**Background**
A field-robotics group at a planetary research laboratory tests instruments on a sand-and-rock range. It needs a small six-wheeled rocker-bogie rover prototype that carries its instruments to a rock, works there by radio command and drives on. The group fits its own instruments and software.

**Goals**
- Drive at 0.5 m/min or more, climb a 20° slope and turn on the spot.
- Keep all six wheels on the ground with a 60 mm rock under any one of them.
- Break the weathered skin of a rock at least 100 mm ahead of the front wheels, at 100 blows a minute or more. Camera and spectrometer must then be able to read the spot.
- Take 25 cm³ of soil from 15 mm deep.
- Set the seismometer on the ground, let go of it and drive away.
- Drive on level ground for two hours on one charge.

**Constraints**
- Two rovers a year.
- At most 850 mm long, 550 mm wide with the wheels turned, and 450 mm high; at most 9 kg.
- 100 mm clear under the body.
- 12 V supply, 30 W at most in normal work.
- Dry sand and dust, outdoors in dry weather.
- A blocked wheel must not harm its drive. One push stops every drive, and releasing the button starts nothing.
- Supplied instruments: spectrometer, 175 x 156 x 38 mm, 520 g, 12 V, SMA 905 fibre input; camera, 60 g, SMA 905 pick-up; seismometer, 30 mm across and 34 mm high, 70 g, with a lifting ring of 7 mm bore and 2 mm wire.
- The maker is a prototype workshop with machining, sheet-metal work, welding, printing and electronics assembly. Outside suppliers offer casting, moulding, forging, spring making, gear cutting and finishing.

The designer's answer:

**What the ground asks**

I size everything at the 9 kg limit, which is 88 N. Shared evenly, a wheel carries 15 N; the bad case is half the rover, 44 N, on one wheel. On a 20° slope, with rolling resistance at 15% of the load, the rover needs 30 + 12 = 42 N.

A wheel should meet the edge of a 60 mm rock below its own axle, or it gets no upward push. I take a 63 mm radius. A wheel turned far round reaches about 63 mm outward, so the half-track can be at most 275 - 63 = 212 mm. I choose 172 mm, which gives about 470 mm with the wheels at full lock.

**Where the pivots go**

The rocker carries the rear wheel, and the bogie carries the front and middle ones. A bogie pivot midway between its wheels would put half the bogie's load on the front wheel, which has to climb first. I put the pivot 163 mm behind the front axle and 87 mm ahead of the middle one, so the front wheel takes 87/250 = 35%.

The price shows when the middle wheel stands on the rock. The bogie tips 14° nose down while the rocker rises 6.5°, about 20° between them. The stops in the fork allow 26° nose down and 35° nose up.

The body must keep the mean angle of the two rockers. A bevel differential on the axle is compact, but 10 N m at a 15 mm pitch radius puts 670 N on the teeth. A cross bar with a link to each rocker works at 135 mm, so the link carries 74 N. The bar is 15 x 6 mm in the middle with an 8 mm bore. At 74 N x 164 mm = 12 N m it sees about 64 MPa, low for 6061-T6. The bar wins.

Each rocker turns on an 8 mm end of one fixed 12 mm axle. Side grip of 0.75 x 44 = 33 N at the ground, 190 mm below, bends that end with 6.3 N m. The weight, 14 mm out from the shoulder, adds 0.6 N m, which makes 137 MPa. I make the axle of 7075-T6 to keep a wide margin. The rocker beam is a 20 mm square bar hollowed to 3 mm walls, and 10 N m gives it about 27 MPa at its largest side hole.

**Turning and driving**

Skid steering would save four servos. On the spot, though, the corner wheels scrub sideways 250 mm from the middle axle: 4 x 11 N x 0.25 m = 11 N m. All the grip of six wheels, used only for thrust, gives 0.75 x 88 x 0.172 = 11 N m, and the same grip cannot do both jobs. So the four corners steer. Turning on the spot needs 55°, and they have 65° each way. Twisting a 50 mm wide wheel under 44 N takes about 44 x 0.75 x 0.025 = 0.8 N m; the servo peaks at 1.3. Its spline only turns the kingpin, which runs in two flanged bearings. The 33 N side force bends the 8 mm kingpin to about 98 MPa, which 303 steel bears.

One central motor would have to send its power through rocker, bogie and steering pivots. I put a gearmotor in each wheel instead. The slope needs 42/6 x 0.063 = 0.44 N m, and the drive is rated at 1.0. A quarter of the rover hanging on one wheel at a rock face needs 1.4, against a peak of 2.2. At 12 V the winding stalls at 2.3 N m, under the gearhead's intermittent 2.5. A freshly charged pack gives about 14 V, though, and so 2.7 N m: the winding has to be weaker. At 1.5 rpm the rover makes 0.59 m/min. A 6705 and a 6802 bearing carry the hub, and a cap with a D-hole passes on torque only.

The tread is 0.3 mm spring foil with 32 fingers a side, curled in to a drum. It gives on stones and weighs little. Toothed foil bands provide the grip.

**Breaking rock**

A crank fixed to a rod pushes with 0.25 N m / 21 mm = 12 N and then stalls against the stone. I let the motor wind a spring instead. Past dead centre a roller clutch lets the crank run ahead, and the spring throws the rod. From 2.7 to 4.7 N over 42 mm is about 0.15 J a stroke, at least 150 times a minute. The rod ends in a tool-steel point that unscrews.

The chipper lies in the right front corner, where the steered wheel swings in. Chipper and instrument box therefore sit well inboard, the box 14 mm left of the middle.

The boom dips only 10°. At 28° the thrown point would hang 40 mm above the ground and meet a wide 60 mm rock or the foot of a 20° slope before the wheels do. At 10° it hangs 122 mm up. The tightest moment comes when the front wheels are on the slope and the middle ones reach its foot: the body has then pitched up about 4°, the point is 177 mm high and the slope below it 162 mm. If a blow leaves the crank about 50° past its front dead centre, the rod tilts and the point hangs only 113 mm up; it then clears that slope by 9 mm. The crank throws through the bottom of its circle, which tilts the rod the other way, so the point strikes 132 to 138 mm up. The price is that rocks lower than about 135 mm can't be chipped.

The instrument box dips 15°, which puts the lens axis about 3° above the struck spot, and the rover can centre the spot by backing off. At 24.5° the axis would pass 13 to 14° below it, and the chipper keeps the rover from driving nearer.

**Soil and seismometer**

The scoop's arm hangs 103 mm below a hinge in the tray, and the lip sweeps a 55 mm radius, which reaches 20 mm into level ground. A servo saver gives at 0.9 N m, or 6 N at the lip, if the rover drives the scoop into a stone. The seismometer goes down on a cord. Its hook swings clear when the cord goes slack, which saves a release motor.

**Body and making**

Two rovers a year pay for no tooling. Tray, bulkhead, case and instrument box are laser-cut and folded 5052; beams, forks, struts and corner housings are milled 6061; pins are turned 303. The rear housing's shell, its frame and the seismometer's cup are printed nylon. Beams are pinned and welded to forks and housings, and the bearing seats are reamed afterwards, because welding moves them.

The 12 V, 2.5 Ah battery lies low in the tray. Wheel and steering leads run in the open, with a loop at each pivot; each wheel lead goes on through a hole in its strut to a plug at the motor. A 30-way ribbon joins the driver and processor boards.

The tray is filled first: driver board, bulkhead with bar, case with the processor board, axle, battery. Tools and instruments follow. Each side is built as a unit, slides onto the axle and takes one end screw; the links follow, and the harness is finished last. A wheel comes off after its cap, spacer and circlip.

**Check against the brief**

Called for below but not yet in the model are the crank's latch, a weaker wheel winding, dowels in the post, a wider instrument box and protection for the boards. The group fits its own software, which must keep the controller's rules below: the cuts for a stalled chipper and a blocked wheel, and steering in pairs.

- Two a year: met, with no tooling.
- Size: met. About 795 mm with the chipper thrown out, about 470 mm at full lock, 371 mm high on level ground.
- Mass: met on paper. The specified mass is 7.0 kg, but my tally of the pieces is nearer 7.8 kg; to be weighed.
- Clearance: met, 122 mm under the lowest screw heads.
- Speed and turning: met, 0.59 m/min and 65° of lock.
- Slope and 60 mm rock: torque and swing suffice, and the chipper's point passes at least 53 mm above a wide rock and 9 mm above the foot of a 20° slope; grip is to be tested.
- Chipping: rate and reach are met, with at least 150 blows a minute, 162 to 176 mm ahead of the wheels, on rocks about 135 mm high or more; whether lower ones matter has to be asked of the group. The rock gets an estimated 0.07 to 0.09 J of each stroke; what that does to it is to be tested. A nearer rock stalls the motor, and the controller cuts it after 0.2 s.
- Reading the spot: the struck spot lies about 9° off the lens axis. The spectrometer reads the middle of the picture, so the rover must first back off about 50 mm and turn a few degrees; to be tested.
- Soil: reach and volume are met, 20 mm and 33 cm³. The servo saver limits the lip to about 6 N; whether that fills the bucket is to be tested.
- Seismometer: reach is met, 132 mm of cord for a 127 mm drop; release on rough ground is to be tested. It is reloaded by hand.
- Two hours: 30 Wh at an estimated 10 W gives three; to be tested.
- 12 V and the supplied instruments: met but for the spectrometer's fit. The box is 156 mm wide inside, exactly the spectrometer's width, and must be folded wider. It takes the camera too, and the cup's 31.2 mm neck the 30 mm seismometer.
- 30 W: not shown yet. All four steering servos at 0.8 N m at once, about 8 W each, would take 32 W, so the controller turns them in pairs: 16 W on top of the estimated 10 W of driving makes 26 W, or about 28 W with the converters' losses. That is close for an estimate, so the driving power must be measured.
- Blocked wheel: missed on a fresh charge, 2.7 N m against 2.5, until the motors get a winding of higher resistance; a long stall is to be tested as well. It holds the drive at over twice its rated 1.0 N m, so from the first drive on the controller cuts a motor whose encoder has stood still for 0.5 s, and starts it again only on a new command.
- Stop: missed by the chipper. Every motor stops, since the relay drops all drive power and only the start button restores it, but a wound hammer spring can still throw the rod once. Before release the crank needs a latch that springs shut whenever the chipper's motor loses power; whether it can also catch a running crank has to be worked out.
- Dust: the pivot bearings are sealed, and felt ring and cap close off the wheel's; the servos and the chipper's roller clutch are to be tested. The boards lie open in tray and case, and must get a cover or a protective coating.

Some weak spots stay open. The foil fingers take a set if the rover is dropped, so each rover needs a spare tread. The hammer spring has a margin of only about 1.2 on fatigue. Retaining compound alone holds the crank along its axis. Both need an endurance run. At the differential's stop, the two post screws, 15 mm apart, see about 800 N each and may slip in their holes, so the post needs dowels. The front right tread passes the chipper's motor by an estimated 5 mm, which has to be worked out over the full swing of steering and bogie.

design.py (build123d, millimetres) builds the pieces and their assembly, and ends with product, the parts list, where each made piece names the folder of its shop programs. Its other words: bodies: what moves as one, the first standing still; joins: how the copies of a body hold; joints: a tree, each at 0 in the pose drawn; flexible: thin and springy; stops: copies that meet at the end of a range; loops: pins that close a linkage; couples: gears, screws, belts and cables; rolls: how it runs on the floor; springs: their two ends; cables: drawn only; order: each copy with the way it comes from, and how far; show: about six seconds of the product at work; along: threaded on before the wire is fixed; bends: pressed aside as the other moves; digs: goes into the ground; yearly: how many are made in a year; spec: the ratings, loads, sizes and flows of such a product; drives: what moves each axis; tools: tool points with their payload. Part 1 of 4:

FILE: design.py
"""Rocky IV: six-wheeled rocker-bogie microrover. X forward, Y left, Z up, from the middle of the rocker axle."""
from collections import defaultdict
from math import asin, atan2, cos, degrees, hypot, pi, radians, sin, sqrt, tan

from build123d import *


# ---- Suspension
HALF_TRACK = 172
REAR_AXLE = (-200, -128)  # x, z from the rocker pivot
BOGIE_PIVOT = (128, -36)
FRONT_AXLE, MIDDLE_AXLE = (163, -90), (-87, -91)  # x, z from the bogie pivot
FRONT_RAKE, REAR_RAKE, MIDDLE_LEAN, BEAM_SLOPE, FORK_ANGLE = 9, 5, 27, 13, 123
BEAM, CHANNEL_W, CHANNEL_DEPTH = 20, 14, 17  # the beams are hollow from below
ROCKER_HOLES = [(-125, 11), (-102, 10), (-79, 9), (-56, 8), (-33, 7), (52, 7)]  # along the beam, diameter
BOGIE_HOLES = [(26, 7), (50, 8.5), (74, 10)]
BOGIE_TOP_HOLES = [(19, 3), (27, 3), (39, 6), (62, 7)]
ROCKER_BOSS, BOGIE_BOSS, STUD_AT, END_THREAD = 13, 12.5, -138, 8.5
ROCKER_BOSS_D, BLEND_R = BEAM - 0.4, ROCKER_BOSS - BEAM / 2
ROCKER_CHANNELS, BOGIE_CHANNEL = [(-133, -14), (14, 68)], (14, 88)
FORK_W, FORK_GAP, FORK_DEPTH = 32.8, 25.4, 22
NOSE_UP, NOSE_DOWN = 35, 26  # swing of a bogie between the stops in its fork
PIVOT_BEARING, SHIM_T = (8, 16, 5, 18, 1.1), 1  # F688: bore, outside, width, flange and its thickness
FLANGE = PIVOT_BEARING[4]
AXLE_D, PRESS, LEAD_IN = 12, 0.01, 0.3  # interference and chamfer of the bearing seats
POST_FACE, BAR_HALF, BAR_H, BAR_T, BAR_SWING = -141, 157, 15, 6, 21
BAR_AT = (POST_FACE + FLANGE + SHIM_T + BAR_T / 2, 56)
LEDGE_HALF, POST_HEAD = 20, 18  # the bar's stop, and the length of the head that holds its two bearings
BALL_OUT, LINK_END = 7, 21  # ball link: stud's shoulder to ball, ball to the end of the socket
POST_W, POST_T, POST_TOP, POST_SCREWS, HEADING_SCREWS = 22, 10, 67, (-54, -39), (-7, 7)
BUTT_PIN_L, BUTT_PIN_IN, BUTT_PIN_Y, BUTT_PIN_Z, FORK_PIN_X = 8, 5, 4, 99, 72  # two pins locate each butt for welding
TILT_SIZE, TILT_AT = (12, 4, 10), 62  # tilt sensor in the right bogie's channel

# ---- Wheel (z outboard from its middle)
WHEEL_R, TREAD_R, FOIL, FINGERS = 63, 61, 0.3, 32
TREAD_HALF, CURL_R, FINGER_W, SLIT_END, TAIL = 15, 10, 7.5, 1.2, 5
TAB_Z, TAB_R, TAB_W, TAB_BEND = 12, 33.5, 6.2, 1.2  # the fingers' ends behind the hub
CLEATS, CLEAT_HALF, CLEAT_W, TOOTH_PITCH, TEETH, TOOTH_DEPTH, RELIEF = FINGERS // 2, 13.7, 6, 2.3, 10, 0.8, 0.6  # narrow rails link the cleats
RIVETS, RIVETED, RIM_SCREW_R, RIM_SCREWS = (-9, 0, 9), (1, CLEATS - 2), 36.6, 8
DISC_Z, HUB_NOSE, CAP_T, CAP_SCREW_R = 15, 33.5, 2.5, 14.3
HUB_BEARING, HUB_BEARING_Z, SPACER_L = (15, 24, 5), 26, 2.5  # 6802, which locates the wheel
BARREL_BEARING, BARREL_BEARING_Z = (25, 32, 4), 13.3  # 6705, which floats on the barrel round the gearhead
SLEEVE_D, SLEEVE_END, NECK_R, FELT_R, SLEEVE_WALL = 38, -28, 13.5, 19, 2
MOTOR_FACE, GEAR_D, GEAR_L, MOTOR_D, MOTOR_L, MOTOR_SCREW_R = 22, 22, 37, 26, 9.5, 9.5  # 22 mm four-stage planetary gearhead, 26 mm flat motor with encoder
MOTOR_BACK, PLUG, PLUG_AT, PLUG_IN = MOTOR_FACE - GEAR_L - MOTOR_L, (6, 2.8, 7), (0, 8), 2  # five-way plug of 1 mm pitch: it passes every clip, grommet and strut
DOG_POINT, DOG_HOLE = (2.5, 2), 2.6  # ISO 4028 M4 point, which keys a sleeve or the axle
TAIL_R = TREAD_R - 2 * CURL_R - 2 * FOIL

# ---- Steering corner (z up the kingpin from the axle, y inboard)
STRUT_T, STRUT_TOP, RING_D, RING_Y = 16, 83.5, 46, (8, 26)
STRUT_BOW, STRUT_R, STRUT_W, STRUT_HOLE = (11, 53), 23.5, 14, 8.5
STRUT_HOLE_ANGLES = [91 - 24.5 * k for k in range(8)]
KING_D, CROSS_PIN_D, CROSS_PIN_Z, MIDDLE_SHOULDER = PIVOT_BEARING[0], 2.5, 76, 95  # spring pins in drilled holes
HOUSING_X, HOUSING_W, HOUSING_Z, BULGE_Z, NOSE_Z = (-49, 21), 28, (85.6, 110), 94, 99
HOUSING_FLOOR, POCKET_X, POCKET_Z = 98.4, -11, 87  # under the servo
SERVO_X, SERVO_W, SERVO_H, SERVO_LUG = (-31, 10), 20, 35.5, (8.5, 11)  # standard servo, from its output face
SERVO_HOLES = [(x, y) for x in (-34.5, 13.5) for y in (-5, 5)]  # standard servo pattern, 48 x 10
SERVO_Z, SERVO_LEAD_Z, POST_SLOT = HOUSING_Z[1] - SERVO_LUG[0], 30.5, (4, 5)
HORN_FACE, HORN_R = -7, 7  # standard servo disc horn
SENSOR_Z, SENSOR_DIP, SENSOR_SIZE, SENSOR_SCREWS, WEDGE_THREAD, TRIMMER_X = 147, 19, (52, 20, 11), (-17, -3), 5.5, -22.5

# ---- Body
THICK, SHEET, THIN, BEND_R = 2, 1.5, 1, 1.5
TRAY_X, TRAY_HALF, TRAY_Z, LIP_Z = (POST_FACE, 255), 117, -65, -54
TRAY_WALL = [(-141, -30), (-85, -22), (30, -22), (95, -28), (251, -50)]  # top edge of a side wall
FLOOR_Z, WALL_Y = TRAY_Z + SHEET, TRAY_HALF - SHEET
BULKHEAD_TOP, BULKHEAD_SCREWS, BULKHEAD_FEET = -30, [(-131, -41), (-131, -52)], [(-131, y) for y in (-80, -14, 14, 80)]  # rear wall
CONTROLS = {"switch": (-26, -44, 6.2), "stop": (-48, -44, 7.2), "start": (-70, -44, 7.2), "jack": (-92, -44, 8.2)}  # y, z, hole
BLOCK_X, BLOCK_T, BLOCK_Z, BLOCK_SCREWS, WHIP_X = (-17, 11), 10, (-60, 18), [(-11, -53), (5, -53), (-3, -29)], -10
CASE_X, CASE_HALF, CASE_TOP, CASE_FEET = (-26, -8), 94, 30, [(-19, -60), (-19, 60)]
CASE_HOLES = [(-83, 20.5), (-72, 18), (-6, 20.5), (-3, 17), (36, 19)]
CPU_SIZE, CPU_Z, CPU_HOLES = (166, 60), -9, [(u, v) for u in (-78, 78) for v in (-25, 25)]
DRIVER_SIZE, DRIVER_AT, DRIVER_HOLES = (92, 102), (-76, -56), [(u, v) for u in (-41, 41) for v in (-46, 46)]
BOARD_T, STANDOFF_L = 1.6, 6
BATTERY_SIZE, BATTERY_AT, STRAP_SCREW_Y = (86, 115, 23), (88, 56), 68
RADIO_SIZE, RADIO_AT, RADIO_SCREWS = (64, 48, 14), (135, -86), (-22, 22)
MAST_AT, BRACKET_H, BRACKET_SCREWS, MAST_TOP, TAG_T = (-16, 8), 17, (-24, 12), 167, 0.5
AERIAL_BASE, SMA_D = (9, 5), 6.35  # SMA socket under the whip
GOLD_X, GOLD_Y, EAVE_Z, TURRET_X, TURRET_Y, TURRET_Z = (-122, -30), (2, 112), 68, (-88, -34), (33, 81), (86, 120)
GOLD_WALL, FRAME_Z, FRAME_BAR, GOLD_LEAD_HOLE, TURRET_CAP = 1.2, 32, 6, (-50, -10), (12, 4)
BLANKET_T, BLANKET_Z, SEAM_GAP, LACING_Z = 0.3, -2, 0.3, 46
GOLD_SCREWS = [(x, y) for x in (GOLD_X[0] + 5, GOLD_X[1] - 5) for y in (GOLD_Y[0] + 5, GOLD_Y[1] - 5)]
MOUNT_SCREWS, MOUNT_Z = (-39, 18), (2.5, 8.5)  # servo mounts

# ---- Scoop (z along its hinges, y down, stowed)
SCOOP_AT, ARM_L, ARM_H, ARM_T, ARM_ENDS, ARM_HOLES, ARM_CLIP = (222, 0, -52), 103, 20, BAR_T, (15, 12), (-24, -64), -44
SCOOP_DOWN, WRIST_SWING, DIG_SWING = 90, 90, 70
SAVER_D, SAVER_FACE, SAVER_R, TRIP = 22, -12, 8, 40  # servo saver for the 25-tooth spline, and how far it gives each way
PIVOT_FEET, PIVOT_HALF, PIVOT_TOP = (-13.5, 13.5), 18, (7, 12)  # the block that holds the arm's two bearings
WRIST_X, WRIST_W, WRIST_H, WRIST_LUG, WRIST_HOLES, WRIST_LEAD_Z = (-7, 22), 13, 27, (6.5, 8.5), [(-11, 0), (26, 0)], 22  # mini servo, from its output face
WRIST_HORN = (13, 4.5)  # diameter, and radius of its two holes
BUCKET_LIP, BUCKET_HEEL, BUCKET_BACK, BUCKET_W, LIP_BEVEL, EAR_D = (-52, -18), (-42, 13), -7, 34, (0.3, 4), 18  # from the wrist

# ---- Seismometer (z from its shoulder, stowed)
WINCH_AT, WINCH_R, WINCH_W, LOWERED = (-65, 62, 30), 12, 8, 132
FAIRLEAD = (-WINCH_R, 14.5)
STOWED_Z, SEISMOMETER, RING_Z, RING_BORE, RING_WIRE = -29, (30, 34), 6.5, 7, 2  # diameter and height, and its lifting ring
CUP_MOUTH, CUP_SCREWS, CUP_NECK, CUP_ROOF = 40, (-26.5, 26.5), 31.2, (4.5, 6.5)
PAD_D, PAD_T, PAD_GAP = (18, 30), 6, 8  # the foam is squeezed by a quarter
HOOK_L, HOOK_SHANK, HOOK_BILL, HOOK_WEIGHT = 16, 2.4, (3.2, 2.5), (2.5, 8.5, -5, 7)  # from its eye
SWITCH_SIZE, SWITCH_AT, SWITCH_PITCH = (6.4, 20, 10.2), (-20, 14), 9.5  # subminiature lever switch, by the middle of its two holes
LEVER_STRIP, LEVER_CURL, OVERTRAVEL = (3.6, 0.3), (-11.5, 2.4), 0.6  # its lever, the place and radius of the curl at its end, and how far the shoulder takes it past the trip

# ---- Instrument box (x down the slope from its upper edge, z out of the panel)
BOX_AT, BOX_SLOPE, BOX_L, BOX_HALF, BOX_H, DUCT_L = (104, 92), 15, 190, 79, 40, 122  # the duct ends behind all that the chipper's link sweeps
BOX_Y = 14  # box and stand lie to the left, so that the chipper beside them is inboard of all that the front wheel sweeps
BACK_T, BACK_SCREWS, NOSE_SCREWS = 7, (-10, -20, -30), [(36, -33), (68, -33)]
PANEL_SCREWS = [(x, s * y) for x, y in ((BACK_T / 2, 50), (35, 73), (BOX_L - 35, 73), (BOX_L - BACK_T / 2, 50)) for s in (1, -1)]
SIDE_SCREWS = [(62, -6), (98, -30), (120, -30)]
STAND_X, STAND_HALF, STAND_FOOT, STAND_SCREWS = (100, 176), 66, (172, 232), [(x, y) for x in (110, 134) for y in (-45, 45)]
FOOT_SCREWS = [(x, y) for x in (182, 222) for y in (-74, 74)]  # the stand under the box
HOOD_Y, HOOD_W, HOOD_H, HOOD_L, HOOD_CHIN, LENS_Z, HOOD_SCREWS = -46, 48, 33, 18, 6, -18, (-15, 15)
BENCH_X, BENCH_TOP, RAIL_Y, RAIL_END, NOSE_X, NOSE_Y = (14, 142), -18, 68, 160, 138, (30, 74)  # the spectrometer's case
CAMERA_HALF, CAMERA_H, CAMERA_L = 20, 28, 32
PORT_Z, PORT_L, FERRULE, FIBRE_PLUG_L, LOOP_X = -9, 8, (3.17, 9.8), 24, 97  # SMA 905 ports, both to the rear, and the middle of the fibre's loop

# ---- Chipper (x along the boom from the motor's axis)
CHIPPER_AT, CHIPPER_SLOPE, LEG_LEAN = (258, -4), 10, 28  # so flat that the thrown point clears the foot of a 20 degree slope
HEAD_Y, CRANK_Y, ROD_Y, BOOM_Y, CRANK_R = (-88.5, -76.5), (-76, -72.5), -70.5, -83.5, 21
GEARHEAD_L, CHIPPER_MOTOR_D, CHIPPER_MOTOR_L = 23, 17, 17  # 19 mm three-stage planetary gearhead and 17 mm motor
MOTOR_TIE_Y = -116
BOOM_D, BOOM_WALL, BOOM_X, GUIDE_T, GUIDE_HOLE = 7, 1.5, (12, 167), 3, 16
GUIDE_EYE, EYE_D, SEAT_WASHER = 7.6, 3.9, (3.2, 6, 0.5)  # the rod's closed eye, and the ISO 7092 M3 washer that seats the spring on it
CHIPPER_SCREWS = [(204, -55.5), (222, -55.5)]
LEG_W, FOOT_TOP = 25, -54  # the stand's foot reaches out from its leg to the tray's wall
ROD_D, LINK_L, LINK_T, COLLAR_L, POINT_AT, POINT_L = 3, 38, 2.8, 12, 220, 41
SLIDER, SLIP = (12, 6, 2.9), 20  # the block on the crank pin, and how far it runs on in the link's slot when the rock stops the rod
LINK_HEAD, ROD_IN_LINK, SPIGOT = 9, 5, (2.3, 2.8)  # the rod is M3 at both ends; its spigot bears on the floor of the point's socket
SOCKET, POCKET_D, PIN_HOLES = (16, 20, 22), 5.7, (1.5, 14)  # depths of the point's spring pocket, thread and floor; the holes take a pin wrench and let sand out
CRANK_BEARING, CLUTCH, HEAD_WALL, BEARING_RELIEF = (12, 18, 4), (4, 8, 6), 2, (16, 0.2)  # 6701 in the stand and HF0406 roller clutch in the crank
BOND_GAP = 0.03  # both rings of the 6701 are bonded with retaining compound, which sets with the crank on the gearhead's shaft
SPRING_WIRE, SPRING_D, SPRING_COILS, SPRING_FREE = 0.45, 5.3, 77, 146

# ---- Wiring: sockets on the boards (u, v, pins)
ROWS = {"rear right": -40, "front right": -26, "front left": 2, "rear left": 16}
DRIVER_SOCKETS = {f"{corner} {load}": (u, v, pins) for corner, v in ROWS.items() for load, u, pins in (("motor", 18, 5), ("servo", 25, 3), ("sensor", 32, 3))}
DRIVER_SOCKETS |= {"middle right motor": (39, -12, 5), "middle left motor": (32, -12, 5), "chipper": (25, -12, 2), "battery": (17, 31, 2), "tilt": (39, -26, 3)}
DRIVER_SOCKETS |= {"scoop": (32, 30, 3), "wrist": (39, 16, 3), "winch": (25, 30, 3), "stow": (39, 2, 2)}
DRIVER_SOCKETS |= {name: (-36, y - DRIVER_AT[1], 2) for name, (y, _, _) in CONTROLS.items()} | {"ribbon": (10, 44, 30)}
CPU_SOCKETS = {"radio": (66, -17, 4), "spectrometer": (44, -17, 4), "camera": (30, -17, 3), "transmitter": (17, -17, 3), "heading": (14, 18, 6), "programmer": (40, 18, 6), "ribbon": (46, 2, 30)}
RIBBON = ["+12V", "GND", "+5V", "+5V", "LIVE", "TILT", "DATA", "CLOCK", "LATCH"] + [f"{line}{n}" for line, count in (("SERVO", 7), ("COUNT", 6), ("NEAR", 4)) for n in range(count)] + ["STOWED", "SDA", "SCL", "GND"]
SOCKET_H, CLIP_Z_UP, SERVO_CLIP_Z, FORK_CLIP, BOGIE_CLIP, POST_CLIP, TIE_AT = 6, 4.9, 120, (88, 20), 61.5, 32, (10.5, 9)

BOGIE_POSE = {-1: 21, 1: 3}
STEER_POSE = {("front", -1): -21, ("front", 1): -21, ("rear", -1): 21, ("rear", 1): 21}
CRANK_POSE = 90

BOTTOM = (Align.CENTER, Align.CENTER, Align.MIN)
CUT = Mode.SUBTRACT
SMALL_SINK, SMALL_HOLE = 4.4, 2.4  # ISO 15065 countersink for an ISO 7046 M2


def polar(r, angle, centre=(0, 0)):
    return centre[0] + r * cos(radians(angle)), centre[1] + r * sin(radians(angle))


def xz(place, x, z):
    """A point of a placed side view, in the side view that holds it."""
    p = (place * Pos(x, 0, z)).position
    return p.X, p.Z


def outline(points):
    """A face through points (u, v); a third number rounds that corner."""
    face = Face(Wire.make_polygon([p[:2] for p in points]))
    for p in points:
        if len(p) == 3:
            face = face.fillet_2d(p[2], [face.vertices().sort_by_distance((*p[:2], 0))[0]])
    return face if face.normal_at().Z > 0 else -face


def rect(u0, u1, v0, v1, r=0):
    return outline([(u, v, r) if r else (u, v) for u, v in ((u0, v0), (u1, v0), (u1, v1), (u0, v1))])


def disc(d, u=0, v=0):
    return Face(Wire.make_circle(d / 2, Plane((u, v, 0))))


def prism(face, axis, start, end, mode=Mode.ADD):
    """Extrudes a sketch drawn in (y, z), (x, z) or (x, y) along the third axis."""
    plane = {"x": Plane.YZ.offset(start), "y": Plane.XZ.offset(-start), "z": Plane.XY.offset(start)}[axis]
    way = {"x": (1, 0, 0), "y": (0, 1, 0), "z": (0, 0, 1)}[axis]
    extrude([plane * f for f in (face if isinstance(face, list) else [face])], amount=end - start, dir=way, mode=mode)


def holes(d, spots, axis, start, end):
    prism([disc(d, *spot) for spot in spots], axis, start, end, CUT)


def turned(profile, place=Location(), mode=Mode.ADD):
    """Revolves (r, z) points about the place's z."""
    revolve(place * (Plane.XZ * outline(profile)), Axis.Z.located(place), mode=mode)


def blind(d, depth, at, way, tap=0):
    """A drilled hole with its point; with a tap pitch, the thread and the pilot hole that runs on below it."""
    r = (d - tap) / 2
    end = depth + 2 * tap
    wall = [(d / 2, 0), (d / 2, depth)] + ([(r, depth), (r, end)] if tap else [])
    turned([(0, 0), *wall, (0, end + 0.6 * r)], Location(Plane(at, z_dir=way)), CUT)


def countersunk(at, way, through):
    """The hole of a flush M2 screw."""
    turned([(0, 0), (SMALL_SINK / 2, 0), (SMALL_HOLE / 2, (SMALL_SINK - SMALL_HOLE) / 2), (SMALL_HOLE / 2, through), (0, through)], Location(Plane(at, z_dir=way)), CUT)


def seat(d, spot, axis, start, end):
    """A reamed bore with a lead-in at each end."""
    r, (u, v) = d / 2, spot
    place = {"x": Plane((0, u, v), z_dir=(1, 0, 0)), "y": Plane((u, 0, v), z_dir=(0, 1, 0)), "z": Plane((u, v, 0))}[axis]
    turned([(0, start), (r + LEAD_IN, start), (r, start + LEAD_IN), (r, end - LEAD_IN), (r + LEAD_IN, end), (0, end)], Location(place), CUT)


def bend(a, b, u, v, t=SHEET, r=BEND_R):
    """A bend of sheet about the line from a to b, between the directions u and v."""
    a, b, u, v = map(Vector, (a, b, u, v))
    section = Face(Wire.make_polygon([a + u * r, a + u * (r + t), b + u * (r + t), b + u * r]))
    revolve(section, Axis(a, u.cross(v)), u.get_angle(v))


def spline_section(grow=0):
    """25-tooth servo spline, 5.9 across."""
    return outline([polar((2.95 if k % 2 else 2.7) + grow, k * 360 / 50) for k in range(50)])


def d_section(d, flat):
    return disc(d) & rect(-d, flat, -d, d)


# Frames of the links' parts
FRONT = Pos(FRONT_AXLE[0], 0, FRONT_AXLE[1]) * Rot(0, -FRONT_RAKE, 0)
MIDDLE = Pos(MIDDLE_AXLE[0], 0, MIDDLE_AXLE[1]) * Rot(0, MIDDLE_LEAN, 0)
REAR = Pos(REAR_AXLE[0], 0, REAR_AXLE[1]) * Rot(0, REAR_RAKE, 0) * Rot(0, 0, 180)
ROCKER_BEAM = Rot(0, -BEAM_SLOPE, 0)
BOGIE = Pos(BOGIE_PIVOT[0], 0, BOGIE_PIVOT[1])
FORK = BOGIE * Rot(0, -FORK_ANGLE, 0)
BOX = Pos(BOX_AT[0], 0, BOX_AT[1]) * Rot(0, BOX_SLOPE, 0)
CHIPPER = Pos(CHIPPER_AT[0], 0, CHIPPER_AT[1]) * Rot(0, CHIPPER_SLOPE, 0)
CHIPPER_STAND = Pos(CHIPPER_AT[0], 0, CHIPPER_AT[1]) * Rot(0, LEG_LEAN, 0)
SENSOR = Pos(0, 0, SENSOR_Z) * Rot(0, SENSOR_DIP, 0)


def crossing(a, b, z):
    """Where the line through a and b has the height z."""
    return a[0] + (b[0] - a[0]) * (z - a[1]) / (b[1] - a[1]), z


# ======================================================== Wheels
HALF_PITCH, BAND_STARTS = 180 / FINGERS, (CLEATS // 2, 3 * CLEATS // 2)
RIVETED_FINGERS = [(start + k) % FINGERS for start in BAND_STARTS for k in RIVETED]
SLIT = 2 * TREAD_R * sin(pi / FINGERS) - FINGER_W
SLIT_R = (SLIT ** 2 / 4 + SLIT_END ** 2) / (2 * SLIT_END)


def band_sector(apothem, half_width, sides=(1, -1)):
    """One flat of a foil band, with half of the bend to each neighbour."""
    centre, half = apothem - CURL_R, (apothem - CURL_R) * tan(pi / FINGERS)
    prism(rect(apothem, apothem + FOIL, -half, half), "z", -half_width, half_width)
    for side in sides:
        section = Plane.XZ.offset(-side * half) * rect(apothem, apothem + FOIL, -half_width, half_width)
        revolve(section, Axis((centre, side * half, 0), (0, 0, side)), HALF_PITCH)


def band(sectors):
    """Joins sectors, a finger's pitch apart."""
    def is_joint(face):
        return all(abs(abs(degrees(atan2(v.Y, v.X))) - HALF_PITCH) < 1e-4 for v in face.vertices())
    skins = {id(s): [f for f in s.faces() if not is_joint(f)] for s in sectors}
    return Solid(Shell([f.rotate(Axis.Z, 2 * k * HALF_PITCH) for k, s in enumerate(sectors) for f in skins[id(s)]])).fix()


def tread_sector(screwed=False, riveted=False):
    centre, knee = TREAD_R - FOIL - CURL_R, (TAIL_R - TAB_BEND, TAB_Z + FOIL + TAB_BEND)
    half = FINGER_W / 2
    with BuildPart() as part:
        band_sector(TREAD_R - FOIL, TREAD_HALF)
        for side in (1, -1):
            extrude([Rot(0, 0, side * HALF_PITCH) * (Plane.YZ.offset(TREAD_R) * disc(2 * SLIT_R, 0, s * (TREAD_HALF - SLIT_END + SLIT_R))) for s in (1, -1)], amount=2, both=True, mode=CUT)
        for side in (1, -1):
            root = Plane.XY.offset(side * TREAD_HALF) * rect(TREAD_R - FOIL, TREAD_R, -half, half)
            revolve(root, Axis((centre, 0, side * TREAD_HALF), (0, -side, 0)), 180)
        prism([rect(TAIL_R, TAIL_R + FOIL, -TREAD_HALF, TAIL - TREAD_HALF), rect(TAIL_R, TAIL_R + FOIL, knee[1], TREAD_HALF)], "y", -half, half)
        bend((knee[0], -half, knee[1]), (knee[0], half, knee[1]), (1, 0, 0), (0, 0, -1), FOIL, TAB_BEND)
        prism(outline([(knee[0], -half), (knee[0], half), (TAB_R, TAB_W / 2), (TAB_R, -TAB_W / 2)]), "z", TAB_Z, TAB_Z + FOIL)
        if screwed:
            holes(2.4, [(RIM_SCREW_R, 0)], "z", TAB_Z - 1, TAB_Z + 1)
        if riveted:
            holes(2.1, [(0, z) for z in RIVETS], "x", TREAD_R - 2, TREAD_R + 2)
    return part.part


def make_tread():
    """Spring foil whose fingers curl round to the drum; the outboard ones end in tabs."""
    # Its ends are butt-welded under the middle of a cleat band
    plain, screwed, riveted = tread_sector(), tread_sector(screwed=True), tread_sector(riveted=True)
    return band([riveted if k in RIVETED_FINGERS else plain if k % (FINGERS // RIM_SCREWS) else screwed for k in range(FINGERS)])


CLEAT_ROOT, CLEAT_WEB, CLEAT_L = TREAD_R + 2 * FOIL, CLEAT_W / 2 - 2 * FOIL, TEETH * TOOTH_PITCH
CLEAT_TEETH = [(sqrt(WHEEL_R ** 2 - (CLEAT_W / 2) ** 2) - TOOTH_DEPTH * (k % 2 == 0), (k - TEETH) * TOOTH_PITCH / 2) for k in range(2 * TEETH + 1)]


def cleat_sector(sides=(1, -1), riveted=False):
    half = CLEAT_L / 2
    with BuildPart() as part:
        band_sector(TREAD_R, CLEAT_HALF, sides)
        for side in (1, -1):
            prism(rect(TREAD_R - 2, TREAD_R + 2, *sorted((side * CLEAT_WEB, side * 9))), "z", -half - RELIEF, half + RELIEF, CUT)
            bend((CLEAT_ROOT, side * CLEAT_WEB, -half), (CLEAT_ROOT, side * CLEAT_WEB, half), (-1, 0, 0), (0, side, 0), FOIL, FOIL)
            prism(outline([(CLEAT_ROOT, -half), *CLEAT_TEETH, (CLEAT_ROOT, half)]), "y", *sorted((side * (CLEAT_WEB + FOIL), side * CLEAT_W / 2)))
        if riveted:
            holes(2.1, [(0, z) for z in RIVETS], "x", TREAD_R - 2, TREAD_R + 2)
    return part.part


def make_cleat_band():
    """Half way round a wheel: a ladder of foil whose rungs have both edges toothed and bent outward; each rung is spot-welded to the tread."""
    plain, riveted = cleat_sector(), cleat_sector(riveted=True)
    return band([cleat_sector([1]), *[riveted if k in RIVETED else plain for k in range(1, CLEATS - 1)], cleat_sector([-1])])


RIM_SPOTS = [polar(RIM_SCREW_R, k * 360 / RIM_SCREWS) for k in range(RIM_SCREWS)]
CAP_SPOTS = [polar(CAP_SCREW_R, a) for a in (60, 180, 300)]
MOTOR_SPOTS = [polar(MOTOR_SCREW_R, a) for a in (30, 150, 270)]
HUB_HOLES = [polar(29.5, a + b) for a in (60, 180, 300) for b in (-16, 16)]
HUB_FRONT = [(17, HUB_NOSE), (34, DISC_Z), (TAIL_R - TAB_BEND, DISC_Z), (TAIL_R - TAB_BEND, TAB_Z + FOIL)]
FELT_T, FELT_GAP, SEAT_R = 2, 1.6, (HUB_BEARING[1] - PRESS) / 2  # the felt is squeezed by a fifth
HUB_BACK, BACK_SEAT_R, BACK_SEAT_Z = TAB_Z + FOIL, (BARREL_BEARING[1] - PRESS) / 2, BARREL_BEARING_Z + BARREL_BEARING[2]
HUB_SEAT = [(12.4, HUB_NOSE), (SEAT_R, HUB_NOSE - 0.4), (SEAT_R, HUB_BEARING_Z), (10.8, HUB_BEARING_Z), (10.8, HUB_BEARING_Z - 1.5)]
HUB_RECESS = [(BACK_SEAT_R + LEAD_IN, HUB_BACK), (BACK_SEAT_R, HUB_BACK + LEAD_IN), (BACK_SEAT_R, BACK_SEAT_Z), (14.6, BACK_SEAT_Z), (14.6, BACK_SEAT_Z + 0.5), (13, BACK_SEAT_Z + 0.5), (13, HUB_SEAT[-1][1]), HUB_SEAT[-1]]
HUB_POCKETS = [(14.5, DISC_Z + 4.5), (23, DISC_Z)]  # inner radius, floor


def hub_pocket(inner):
    face = (outline([(4, -3), (40, -17), (40, 17), (4, 3)]) - disc(2 * inner)).faces()[0]
    return face.fillet_2d(2.7, [v for v in face.vertices() if v.X < 39 and abs(v.Y) > 1])


def make_hub():
    with BuildPart() as part:
        turned(HUB_FRONT + HUB_RECESS[:-1] + HUB_SEAT[::-1])
        for inner, floor in HUB_POCKETS:
            prism([hub_pocket(inner).rotate(Axis.Z, a) for a in (0, 120, 240)], "z", floor, HUB_NOSE + 1, CUT)
        holes(2.4, RIM_SPOTS, "z", 0, DISC_Z)
        holes(4, HUB_HOLES, "z", 0, HUB_NOSE)
        for spot in CAP_SPOTS:
            blind(2, 4.5, (*spot, HUB_NOSE), (0, 0, -1), 0.4)
    return part.part


DRUM_OUT = [(TAIL_R - 0.55, -16), (TAIL_R - 0.05, -15), (TAIL_R - 0.05, TAB_Z)]
DRUM_IN = [(39.35, -16), (39.35, TAB_Z - 3.5), (33.5, TAB_Z - 3.5), (33.5, TAB_Z)]


def make_drum():
    """Carries the inboard fingers and clamps the outboard ones against the hub"""
    with BuildPart() as part:
        turned(DRUM_OUT + DRUM_IN[::-1])
        holes(2, RIM_SPOTS, "z", DRUM_IN[1][1], TAB_Z)
    return part.part


CAP_OUT = [(4.7, HUB_NOSE - 7), (5, HUB_NOSE - 6.7), (5, HUB_NOSE), (16.5, HUB_NOSE), (16.5, HUB_NOSE + CAP_T)]
SHAFT_D, SHAFT_FLAT = 6, 2.5  # gearmotor's 6 mm D-shaft


def make_hub_cap():
    with BuildPart() as part:
        turned([(0, CAP_OUT[0][1]), *CAP_OUT, (0, CAP_OUT[-1][1])])
        prism(d_section(SHAFT_D + 0.04, SHAFT_FLAT + 0.02), "z", 0, 40, CUT)
        holes(2.4, CAP_SPOTS, "z", 0, 40)
    return part.part


SPACER_D = (22, 23.9)  # between the cap and the hub bearing's outer ring


def make_spacer():
    with BuildPart() as part:
        turned([(SPACER_D[0] / 2, 0), (SPACER_D[1] / 2, 0), (SPACER_D[1] / 2, SPACER_L), (SPACER_D[0] / 2, SPACER_L)])
    return part.part


def make_felt_ring():
    with BuildPart() as part:
        prism(disc(2 * FELT_R), "z", 0, FELT_T)
        holes(2 * NECK_R + 0.1, [(0, 0)], "z", 0, FELT_T)
    return part.part


CLIP_Z, BARREL_END, FELT_Z = HUB_BEARING_Z + HUB_BEARING[2], MOTOR_FACE + SLEEVE_WALL, HUB_BACK - FELT_GAP
CLIP_GROOVE = (7.15, CLIP_Z, CLIP_Z + 1.1)  # DIN 471 groove for a 15 shaft
SLEEVE_NOSE = [(7.2, HUB_NOSE - 0.4), (7.495, HUB_NOSE - 0.7), (7.495, BARREL_END), (12.1, BARREL_END), (12.495, BARREL_END - 0.4), (12.495, BARREL_BEARING_Z - 0.3),
               (NECK_R, BARREL_BEARING_Z - 0.3), (NECK_R, FELT_Z), (FELT_R, FELT_Z), (FELT_R, 2 - RING_Y[0]), (19.8, 2 - RING_Y[0]), (19.8, -RING_Y[0])]
SLEEVE_NECK = (NECK_R, 2 - RING_Y[0], FELT_Z - 2)
SLEEVE_SEAT = [(SLEEVE_D / 2 - 0.5, SLEEVE_END), (SLEEVE_D / 2 - 0.02, SLEEVE_END + 0.5), (SLEEVE_D / 2 - 0.02, -RING_Y[0]), (19.8, -RING_Y[0])]
SLEEVE_BORE = [(16.5, SLEEVE_END), (16.1, SLEEVE_END + 0.4), (16.1, -10), (GEAR_D / 2 + 0.55, -10), (GEAR_D / 2 + 0.05, -9.5), (GEAR_D / 2 + 0.05, MOTOR_FACE), (5.5, MOTOR_FACE)]
MOTOR_SINK = (4, 0.4, 2.2)  # counterbore, its depth and the hole: it passes the journal and an ISO 7046 M2 head, 3.8 across, whose 4.4 cone it seats 0.2 under the collar
MOTOR_HEADS_Z = BARREL_END - MOTOR_SINK[1] + (SMALL_SINK - MOTOR_SINK[0]) / 2


def make_sleeve():
    sink, depth, hole = MOTOR_SINK
    with BuildPart() as part:
        turned(SLEEVE_NOSE + SLEEVE_SEAT[-2::-1] + SLEEVE_BORE + [(5.5, SLEEVE_NOSE[0][1])])
        for r, z0, z1 in (CLIP_GROOVE, SLEEVE_NECK):
            turned([(r, z0), (r + 7, z0), (r + 7, z1), (r, z1)], mode=CUT)
        for spot in MOTOR_SPOTS:
            turned([(0, 0), (sink / 2, 0), (sink / 2, -depth), (0, -depth - sink / 2)], Pos(*spot, BARREL_END), CUT)
        holes(hole, MOTOR_SPOTS, "z", MOTOR_FACE, BARREL_END)
        holes(DOG_HOLE, [(0, -sum(RING_Y) / 2)], "x", 0, SLEEVE_D)
    return part.part


BEARING_COLLAR = (15.1, 17.4, HUB_BEARING_Z - BARREL_END)  # the inner ring's shoulder, put on over the motor's screws


def make_bearing_collar():
    with BuildPart() as part:
        Cylinder(BEARING_COLLAR[1] / 2, BEARING_COLLAR[2], align=BOTTOM)
        holes(BEARING_COLLAR[0], [(0, 0)], "z", 0, BEARING_COLLAR[2])
    return part.part


END_CAP_D, END_CAP_T = 33, 3


def plug_section(grow=0):
    return Pos(*PLUG_AT) * rect(-PLUG[0] / 2 - grow, PLUG[0] / 2 + grow, -PLUG[1] / 2 - grow, PLUG[1] / 2 + grow)


def make_end_cap():
    """A rubber disc, larger than the sleeve's bore; its window grips the motor's plug."""
    with BuildPart() as part:
        prism(disc(END_CAP_D), "z", 0, END_CAP_T)
        prism(plug_section(-0.1), "z", 0, END_CAP_T, CUT)
    return part.part


# ======================================================== Steering corners
def make_strut():
    (cy, cz), outer, inner = STRUT_BOW, STRUT_R + STRUT_W / 2, STRUT_R - STRUT_W / 2
    with BuildSketch() as side:
        with Locations(STRUT_BOW):
            Circle(outer)
        add(rect(-30, cy, -30, 99), mode=CUT)
        add(outline([(cy, STRUT_TOP), (-15, STRUT_TOP), (-5, cz + inner), (cy, cz + inner)]))
        add(rect(RING_Y[0], RING_Y[1], -RING_D / 2 - 1, cz - inner + 6))
        with Locations(STRUT_BOW):
            Circle(inner, mode=CUT)
        add(rect(-30, cy, cz - inner, cz + inner), mode=CUT)
        fillet(side.vertices().sort_by_distance((RING_Y[1], 26, 0))[0], 6.5)
    with BuildSketch() as front:
        Circle(RING_D / 2)
        add(rect(-STRUT_T / 2, STRUT_T / 2, 0, STRUT_TOP))
        fillet(front.vertices().filter_by_position(Axis.Y, 15, 30), 6.5)
    with BuildPart() as part:
        prism(side.faces()[0], "x", -RING_D / 2 - 1, RING_D / 2 + 1)
        prism(front.faces()[0], "y", -20, 50, Mode.INTERSECT)
        holes(SLEEVE_D, [(0, 0)], "y", 0, 30)
        holes(STRUT_HOLE, [polar(STRUT_R, a, STRUT_BOW) for a in STRUT_HOLE_ANGLES], "x", -STRUT_T / 2, STRUT_T / 2)
        holes(KING_D, [(0, 0)], "z", cz + inner, STRUT_TOP)
        holes(CROSS_PIN_D, [(0, CROSS_PIN_Z)], "x", -STRUT_T / 2, STRUT_T / 2)
        holes(4, [(sum(RING_Y) / 2, 0)], "x", 0, RING_D / 2)
    return part.part


KING_TOP, SOCKET_FLOOR = SERVO_Z - 0.5, SERVO_Z - 5  # socket for the standard 25-tooth servo spline
KINGPIN, MIDDLE_PIN = ([(3.6, 71), (3.995, 71.4), (3.995, z), (5, z), (5, top)] for z, top in ((HOUSING_FLOOR + FLANGE, KING_TOP), (MIDDLE_SHOULDER + SHIM_T, MIDDLE_SHOULDER + SHIM_T + 2.5)))
CLOCKING_HOLES = [(-3, 0), (3, 0)]  # a pin key in these turns the cross hole into line


def make_kingpin():
    with BuildPart() as part:
        turned([(0, KINGPIN[0][1]), *KINGPIN, (0, KING_TOP)])
        holes(5.4, [(0, 0)], "z", SOCKET_FLOOR, KING_TOP)
        prism(spline_section(0.02), "z", SOCKET_FLOOR + 0.5, KING_TOP, CUT)
        holes(CROSS_PIN_D, [(0, CROSS_PIN_Z)], "x", -KING_D, KING_D)
    return part.part


def make_middle_pin():
    with BuildPart() as part:
        turned([(0, MIDDLE_PIN[0][1]), *MIDDLE_PIN, (0, MIDDLE_PIN[-1][1])])
        for spot in CLOCKING_HOLES:
            blind(2, 1, (*spot, MIDDLE_PIN[-1][1]), (0, 0, -1))
        holes(CROSS_PIN_D, [(0, CROSS_PIN_Z)], "x", -KING_D, KING_D)
    return part.part


SERVO_WELL = (SERVO_X[0] - 0.5, SERVO_X[1] + 0.5, -SERVO_W / 2 - 0.5, SERVO_W / 2 + 0.5)
HOUSING_SLOPE = [(SERVO_WELL[0], HOUSING_Z[1]), (2, NOSE_Z)]
# The pins in a butt, z toward the beam
HOUSING_PINS = [Pos(HOUSING_X[0], y, BUTT_PIN_Z) * Rot(0, -90, 0) for y in (-BUTT_PIN_Y, BUTT_PIN_Y)]
FORK_PINS = [Pos(FORK_PIN_X, y, FORK_DEPTH / 2) for y in (-BUTT_PIN_Y, BUTT_PIN_Y)]
ROCKER_PINS = [ROCKER_BEAM.inverse() * frame * pin for frame, pins in ((REAR, HOUSING_PINS), (FORK, FORK_PINS)) for pin in pins]
BOGIE_PINS = [FRONT * pin for pin in HOUSING_PINS]


def pin_holes(pins, sense):
    for pin in pins:
        blind(CROSS_PIN_D, BUTT_PIN_IN, pin.position, pin.z_axis.direction * sense)


def make_housing():
    (back, nose), (under, top), half = HOUSING_X, HOUSING_Z, HOUSING_W / 2
    with BuildSketch() as plan:
        add(rect(back, nose, -half, half))
        Circle(16.5)
        fillet(plan.vertices().filter_by_position(Axis.X, -12, 12), 3.5)
    with BuildPart() as part:
        prism(outline([(back, under), (nose, under), (nose, NOSE_Z), *HOUSING_SLOPE[::-1], (back, top)]), "y", -half, half)
        prism(plan.faces()[0], "z", under, BULGE_Z)
        prism(rect(SERVO_WELL[1], 18, -8, 8), "z", NOSE_Z, top)
        prism(rect(SERVO_WELL[1], nose, -POST_SLOT[0] / 2, POST_SLOT[0] / 2), "z", top - POST_SLOT[1], top, CUT)
        prism(rect(*SERVO_WELL, 3.2), "z", HOUSING_FLOOR, top, CUT)
        prism(rect(SERVO_WELL[0], POCKET_X, *SERVO_WELL[2:], 3.2), "z", POCKET_Z, top, CUT)
        seat(PIVOT_BEARING[1] - PRESS, (0, 0), "z", under, HOUSING_FLOOR)
        for spot in SERVO_HOLES:
            blind(3, 6.5, (*spot, top), (0, 0, -1), 0.5)
        pin_holes(HOUSING_PINS, -1)
    return part.part


def make_sensor_wedge():
    sole = [xz(SENSOR.inverse(), x, SERVO_Z + SERVO_H) for x in (-30, 9)]
    ends = [(x, sole[0][1] + (sole[1][1] - sole[0][1]) * (x - sole[0][0]) / (sole[1][0] - sole[0][0])) for x in (-22, 3)]
    with BuildPart() as part:
        prism(outline([(-22, 0), *ends, (3, 0)]), "y", -8, 8)
        for x in SENSOR_SCREWS:
            blind(2, WEDGE_THREAD, (x, 0, 0), (0, 0, -1), 0.4)
    return part.part


def make_sensor_plate():
    length, width, _ = SENSOR_SIZE
    with BuildPart() as part:
        prism(rect(-length / 2 - 1, length / 2 + 1, -width / 2 - 1, width / 2 + 1, 2), "z", 0, THIN)
        holes(2.4, [(x, 0) for x in SENSOR_SCREWS], "z", 0, THIN)
    return part.part


def make_sensor_shield():
    """Stands on the sensor's nose; the slot is its window."""
    t, r, half, length, high = 0.5, 0.5, 8, 16, 11
    with BuildPart() as part:
        prism(rect(0, length - 1, 1 - half, half - 1), "z", high - t, high)
        for side in (1, -1):
            bend((0, side * (half - 1), high - 1), (length - 1, side * (half - 1), high - 1), (0, 0, 1), (0, side, 0), t, r)
            prism(rect(0, length - 1, 0, high - 1), "y", *sorted((side * half, side * (half - t))))
        bend((length - 1, 1 - half, high - 1), (length - 1, half - 1, high - 1), (0, 0, 1), (1, 0, 0), t, r)
        prism(outline([(1 - half, 0), (-2.5, 0), (-2.5, 6.5), (2.5, 6.5), (2.5, 0), (half - 1, 0), (half - 1, high - 1), (1 - half, high - 1)]), "x", length - t, length)
        holes(1.5, [(4, 5), (4, 7.5)], "y", -half, half)
    return part.part


# ======================================================== Rockers, bogies and differential
def beam_end(place, a, b):
    """The two corners where a beam butts on the face through a and b of a placed part."""
    return [crossing(xz(place, *a), xz(place, *b), z) for z in (-BEAM / 2, BEAM / 2)]


HOUSING_BACK = [(HOUSING_X[0], z) for z in HOUSING_Z]
FORK_BACK = [(0, FORK_DEPTH / 2), (99, FORK_DEPTH / 2)]


ROCKER_BUTT = beam_end(ROCKER_BEAM.inverse() * REAR, *HOUSING_BACK)
BUTT_LIP = 0.5


def blend(wall):
    """The section of a blend from the beam's side up a wall that stands so far out."""
    return (rect(0, wall + BLEND_R, BEAM / 2 - 1, ROCKER_BOSS) - disc(2 * BLEND_R, wall + BLEND_R, ROCKER_BOSS)).faces()[0]

def make_rocker_beam():
    side = outline(beam_end(ROCKER_BEAM.inverse() * FORK, *FORK_BACK) + ROCKER_BUTT[::-1])
    low, high = (Vector(x, 0, z) for x, z in ROCKER_BUTT)
    up = (high - low).normalized()
    with BuildPart() as part:
        for s in (1, -1):
            revolve(Rot(90 - 90 * s, 0, 0) * blend(ROCKER_BOSS_D / 2), Axis.Y)
            extrude(Plane((low + high) / 2, x_dir=Vector(0, 1, 0).cross(up), z_dir=up * s) * blend(BUTT_LIP), amount=BEAM, both=True)
        prism(side, "y", -ROCKER_BOSS, ROCKER_BOSS, Mode.INTERSECT)
        prism(side, "y", -BEAM / 2, BEAM / 2)
        prism([rect(a, b, -CHANNEL_W / 2, CHANNEL_W / 2, 3.5) for a, b in ROCKER_CHANNELS], "z", -BEAM / 2, CHANNEL_DEPTH - BEAM / 2, CUT)
        for x, d in ROCKER_HOLES + [(STUD_AT, 3)]:
            holes(d, [(x, 0)], "y", -BEAM / 2, BEAM / 2)
        seat(PIVOT_BEARING[1] - PRESS, (0, 0), "y", -ROCKER_BOSS, ROCKER_BOSS)
        pin_holes(ROCKER_PINS, 1)
    return part.part


def stop_height(swing, across):
    """How far up the fork an edge lies, across from its middle, that the bogie's back meets at that swing."""
    off = radians(FORK_ANGLE - 90 + swing)
    return (BEAM / 2 + across * sin(off)) / cos(off)


FORK_BRIDGE, FORK_BACK_STOP = 3.5, stop_height(-NOSE_UP, -FORK_DEPTH / 2)
FORK_POCKETS = [(FORK_BACK_STOP + 7, 54), (57, 95)]


def make_fork():
    half, gap, deep = FORK_W / 2, FORK_GAP / 2, FORK_DEPTH / 2
    beam_top = [xz(FORK.inverse() * ROCKER_BEAM, x, BEAM / 2) for x in (0, 99)]
    top = [crossing(*beam_top, z) for z in (-deep, deep)]
    bridge, web = FORK_BACK_STOP, stop_height(NOSE_DOWN, deep)
    with BuildPart() as part:
        prism(outline([(-13.5, -deep), *top, (-11, deep)]), "y", -half, half)
        prism([rect(-20, bridge, -gap, gap, 2.6), rect(bridge + 7, web, -gap, gap, 2.6)], "z", -deep, deep, CUT)
        prism(rect(-20, web, -gap, gap, 2.6), "z", FORK_BRIDGE - deep, deep, CUT)
        prism([rect(*ends, -gap, gap, 2.6) for ends in FORK_POCKETS], "z", -deep, deep - 3, CUT)
        seat(PIVOT_BEARING[1] - PRESS, (0, 0), "y", -half, half)
        pin_holes(FORK_PINS, -1)
    return part.part


def make_bogie_beam():
    front = beam_end(FRONT, *HOUSING_BACK)
    groove = STRUT_T / 2 + 0.03  # keys the middle strut
    saddle = [xz(MIDDLE, x, STRUT_TOP + z) for x, z in ((-11, -1.5), (-groove, -1.5), (-groove, 0), (groove, 0), (groove, -1.5), (11, -1.5))]
    tail = crossing(saddle[0], xz(MIDDLE, -11, 120), BEAM / 2)
    with BuildPart() as part:
        prism(outline([*front, tail, *saddle, (-28, -BEAM / 2, 6)]), "y", -BEAM / 2, BEAM / 2)
        prism(disc(10.4), "y", -BOGIE_BOSS, BOGIE_BOSS)
        prism(rect(*BOGIE_CHANNEL, -CHANNEL_W / 2, CHANNEL_W / 2, 3.5), "z", -BEAM / 2, CHANNEL_DEPTH - BEAM / 2, CUT)
        for x, d in BOGIE_HOLES:
            holes(d, [(x, 0)], "y", -BEAM / 2, BEAM / 2)
        seat(PIVOT_BEARING[0], (0, 0), "y", -BOGIE_BOSS, BOGIE_BOSS)
        holes(12, [xz(MIDDLE, 0, STRUT_TOP + 19.5)], "y", -BEAM / 2, BEAM / 2)
        for x, d in BOGIE_TOP_HOLES:
            holes(d, [(x, 0)], "z", CHANNEL_DEPTH - BEAM / 2, BEAM / 2)
        turned([(0, STRUT_TOP), (KING_D / 2, STRUT_TOP), (KING_D / 2, MIDDLE_SHOULDER), (5.25, MIDDLE_SHOULDER), (5.25, 125), (0, 125)], MIDDLE, CUT)
        pin_holes(BOGIE_PINS, 1)
    return part.part


PIN_HALF = BOGIE_BOSS + PIVOT_BEARING[2]
BOGIE_PIN = [(3.6, 0.2 - PIN_HALF), (3.995, 0.6 - PIN_HALF), (3.995, PIN_HALF), (5.9, PIN_HALF), (5.9, PIN_HALF + 2)]
SPANNER_HOLES = [polar(3.5, a) for a in (0, 90, 180, 270)]


def headed_pin(profile):
    """Tapped at its tip, with holes for a pin key in its head."""
    with BuildPart() as part:
        turned([(0, profile[0][1]), *profile, (0, profile[-1][1])])
        blind(4, END_THREAD, (0, 0, profile[0][1]), (0, 0, 1), 0.7)
        for spot in SPANNER_HOLES:
            blind(2, 1, (*spot, profile[-1][1]), (0, 0, -1))
    return part.part


def make_bogie_pin():
    return headed_pin(BOGIE_PIN)


AXLE_SHOULDER, AXLE_END = HALF_TRACK - ROCKER_BOSS - FLANGE, HALF_TRACK + ROCKER_BOSS + FLANGE + 0.15
BLOCK_Y = WALL_Y - BLOCK_T / 2
AXLE_HALF = [(3.6, AXLE_END), (3.995, AXLE_END - 0.4), (3.995, AXLE_SHOULDER), (AXLE_D / 2, AXLE_SHOULDER)]


def make_axle():
    with BuildPart() as part:
        turned([(0, AXLE_END), *AXLE_HALF, *[(r, -z) for r, z in AXLE_HALF[::-1]], (0, -AXLE_END)])
        for side in (1, -1):
            blind(4, END_THREAD, (0, 0, side * AXLE_END), (0, 0, -side), 0.7)
        blind(DOG_HOLE, DOG_POINT[1] + 0.5, (AXLE_D / 2, 0, -BLOCK_Y), (-1, 0, 0))
    return part.part


def make_axle_block():
    with BuildPart() as part:
        prism(rect(*BLOCK_X, *BLOCK_Z), "y", -BLOCK_T / 2, BLOCK_T / 2)
        seat(AXLE_D + 0.05, (0, 0), "y", -BLOCK_T / 2, BLOCK_T / 2)
        holes(14, [(-3, -17), (-3, -41)], "y", -BLOCK_T, BLOCK_T)
        holes(3, BLOCK_SCREWS, "y", -BLOCK_T, BLOCK_T)
        holes(4, [(0, 0)], "x", 0, BLOCK_X[1])
        blind(4, 7, (WHIP_X, 0, BLOCK_Z[1]), (0, 0, -1), 0.7)
    return part.part


def make_bar():
    half = [(LEDGE_HALF + 6, BAR_H / 2), (BAR_HALF, 3)]
    with BuildPart() as part:
        prism(outline([(-y, z) for y, z in half[::-1]] + half + [(y, -z) for y, z in half[::-1]] + [(-y, -z) for y, z in half]), "x", -BAR_T / 2, BAR_T / 2)
        seat(PIVOT_BEARING[0], (0, 0), "x", -BAR_T / 2, BAR_T / 2)
        for side in (1, -1):
            blind(3, 6, (0, side * BAR_HALF, 0), (0, -side, 0), 0.5)
    return part.part


BAR_PIN_TIP = POST_FACE - POST_HEAD - FLANGE - 0.1 - BAR_AT[0]
BAR_PIN = [(3.6, BAR_PIN_TIP), (3.995, BAR_PIN_TIP + 0.4), (3.995, -BAR_T / 2), (4.02, 0.3 - BAR_T / 2), (4.02, BAR_T / 2), (5.9, BAR_T / 2), (5.9, BAR_T / 2 + 2)]


def make_bar_pin():
    """Pressed through the bar; it runs in the post's two bearings"""
    return headed_pin(BAR_PIN)


def make_post():
    """The bar's underside meets the edges of the ledge at the ends of its swing."""
    face, z = TRAY_X[0], BAR_AT[1]
    ledge = z - (BAR_H / 2 + LEDGE_HALF * sin(radians(BAR_SWING))) / cos(radians(BAR_SWING))
    half = [(POST_W / 2, POST_SCREWS[0] - 6), (POST_W / 2, ledge - 6, 3.2), (LEDGE_HALF, ledge - 6), (LEDGE_HALF, ledge), (POST_W / 2, ledge, 3.2), (POST_W / 2, POST_TOP)]
    with BuildPart() as part:
        prism(outline(half + [(-y, *rest) for y, *rest in half[::-1]]), "x", face - POST_T, face)
        prism(rect(-LEDGE_HALF, LEDGE_HALF, ledge - 6, ledge), "x", face, face + 7.5)
        prism(rect(-POST_W / 2, POST_W / 2, 2 * z - POST_TOP, POST_TOP), "x", face - POST_HEAD, face)
        seat(PIVOT_BEARING[1] - PRESS, (0, z), "x", face - POST_HEAD, face)
        holes(3, [(0, h) for h in POST_SCREWS], "x", face - POST_T, face)
        holes(10, [(0, h) for h in (-18, 0, 18)], "x", face - POST_T, face)
        for y in HEADING_SCREWS:
            blind(2, 4.5, (face - POST_T / 2, y, POST_TOP), (0, 0, -1), 0.4)
    return part.part


def ball_places(bar_angle, rocker_angle, side):
    """The studs at the two ends of a differential link, z toward the ball."""
    upper = Pos(BAR_AT[0], 0, BAR_AT[1]) * Rot(bar_angle, 0, 0) * Pos(0, side * BAR_HALF, 0) * Rot(-90 * side, 0, 0)
    lower = Pos(0, side * HALF_TRACK, 0) * Rot(0, rocker_angle, 0) * ROCKER_BEAM * Pos(STUD_AT, -side * BEAM / 2, 0) * Rot(90 * side, 0, 0)
    return upper, lower


def ball_span(*angles):
    upper, lower = ((stud * Pos(0, 0, BALL_OUT)).position for stud in ball_places(*angles))
    return (upper - lower).length


LINK_SPAN = ball_span(0, 0, 1)
LINK_ROD_D, LINK_ROD_L, LINK_THREAD = 2.5, 62, 10


def make_link_rod():
    with BuildPart() as part:
        Cylinder(LINK_ROD_D / 2, LINK_ROD_L)
    return part.part


# ======================================================== Body
OUT = BEND_R + SHEET
ARM_Z = (SAVER_FACE - ARM_T, SAVER_FACE)
PIVOT_Z = (ARM_Z[0] - SHIM_T - FLANGE - POST_HEAD, ARM_Z[0] - SHIM_T - FLANGE)
WRIST_Z = SAVER_FACE - WRIST_LUG[0]
CORD_AT = (WINCH_AT[0] - WINCH_R, WINCH_AT[1] + HORN_FACE - WINCH_W / 2)
CUP_SPOTS = [(CORD_AT[0] + x, CORD_AT[1]) for x in CUP_SCREWS]
MOUNT_FEET = [(at[0] + x, at[1] + sum(MOUNT_Z) / 2) for at in (SCOOP_AT, WINCH_AT) for x in MOUNT_SCREWS] + [(SCOOP_AT[0] + x, SCOOP_AT[1] + sum(PIVOT_Z) / 2) for x in PIVOT_FEET]
BATTERY = Pos(*BATTERY_AT, FLOOR_Z) * Rot(0, 0, 90)
STRAP_SCREWS = [(BATTERY_AT[0] + side * STRAP_SCREW_Y, BATTERY_AT[1]) for side in (1, -1)]
DRIVER_SPOTS = [(DRIVER_AT[0] + u, DRIVER_AT[1] + v) for u, v in DRIVER_HOLES]
RADIO_SPOTS = [(RADIO_AT[0] + x, RADIO_AT[1]) for x in RADIO_SCREWS]
FOOT_SPOTS = [(x, BOX_Y + y) for x, y in FOOT_SCREWS]
CLINCH_HOLE = 4.2


def make_tray():
    (rear, nose), y, z = TRAY_X, TRAY_HALF - OUT, TRAY_Z + OUT
    wall_end = TRAY_WALL[-1][0]
    with BuildPart() as part:
        prism(rect(rear, wall_end, -y, y), "z", TRAY_Z, FLOOR_Z)
        prism(rect(wall_end, nose - OUT, 1 - y, y - 1), "z", TRAY_Z, FLOOR_Z)
        bend((nose - OUT, 1 - y, z), (nose - OUT, y - 1, z), (0, 0, -1), (1, 0, 0))
        prism(rect(1 - y, y - 1, z, LIP_Z), "x", nose - SHEET, nose)
        for side in (1, -1):
            bend((rear, side * y, z), (wall_end, side * y, z), (0, 0, -1), (0, side, 0))
            prism(outline([(rear, z), *TRAY_WALL, (wall_end, z)]), "y", *sorted((side * WALL_Y, side * TRAY_HALF)))
        holes(3.4, BULKHEAD_SCREWS + BLOCK_SCREWS, "y", -TRAY_HALF, TRAY_HALF)
        holes(3.4, CHIPPER_SCREWS, "y", -TRAY_HALF, 0)
        # Ways out for the scoop and the seismometer
        tip, ear, lug, root = BUCKET_LIP[0] - ARM_L - 7, EAR_D / 2 - ARM_L + 6, WRIST_X[1] - ARM_L + 21, ARM_ENDS[1] + 14
        bucket, arm, clip, servo = WRIST_Z + HORN_FACE - BUCKET_W - 2, ARM_Z[0] - 2, ARM_Z[1] + 11, WRIST_Z + WRIST_H + 2.5
        slot = [(tip, bucket), (ear, bucket), (ear, arm), (root, arm), (root, clip), (lug, clip), (lug, servo), (tip, servo)]
        prism(outline([(SCOOP_AT[0] + x, SCOOP_AT[1] + y, 2) for x, y in slot]), "z", TRAY_Z, FLOOR_Z, CUT)
        holes(CUP_MOUTH, [CORD_AT], "z", TRAY_Z, FLOOR_Z)
        holes(44, [(BATTERY_AT[0] + s * 26, BATTERY_AT[1]) for s in (1, -1)], "z", TRAY_Z, FLOOR_Z)  # air for the battery
        holes(3.4, CASE_FEET + FOOT_SPOTS + MOUNT_FEET + STRAP_SCREWS + RADIO_SPOTS + GOLD_SCREWS + CUP_SPOTS + BULKHEAD_FEET, "z", TRAY_Z, FLOOR_Z)
        holes(CLINCH_HOLE, DRIVER_SPOTS, "z", TRAY_Z, FLOOR_Z)
    return part.part


def make_bulkhead():
    """A channel, screwed to the tray's walls and floor: it takes the post's moments."""
    x, y, low, high = TRAY_X[0] + 2 * THICK, WALL_Y - 2 * THICK, FLOOR_Z + 2 * THICK, BULKHEAD_TOP - 2 * THICK
    with BuildPart() as part:
        prism([rect(-y, y, low + 1, high - 1), rect(1 - y, y - 1, low, high)], "x", TRAY_X[0], TRAY_X[0] + THICK)
        for side, z, skin in ((1, high, BULKHEAD_TOP), (-1, low, FLOOR_Z)):
            bend((x, side * y, low + 1), (x, side * y, high - 1), (-1, 0, 0), (0, side, 0), THICK, THICK)
            prism(rect(x, x + 12, low + 1, high - 1), "y", *sorted((side * WALL_Y, side * (WALL_Y - THICK))))
            bend((x, 1 - y, z), (x, y - 1, z), (-1, 0, 0), (0, 0, side), THICK, THICK)
            prism(rect(x, x + 12, 1 - y, y - 1), "z", *sorted((skin, skin - side * THICK)))
        holes(CLINCH_HOLE, BULKHEAD_SCREWS, "y", -WALL_Y, WALL_Y)
        holes(CLINCH_HOLE, BULKHEAD_FEET, "z", FLOOR_Z, FLOOR_Z + THICK)
        holes(3.4, [(0, z) for z in POST_SCREWS], "x", TRAY_X[0], x)
        for y, z, d in CONTROLS.values():
            holes(d, [(y, z)], "x", TRAY_X[0], x)
    return part.part


CPU_SPOTS = [(u, CPU_Z + v) for u, v in CPU_HOLES]
CASE_LEAD_HOLES = [(y, -49) for y in (-78, -50, -24)]
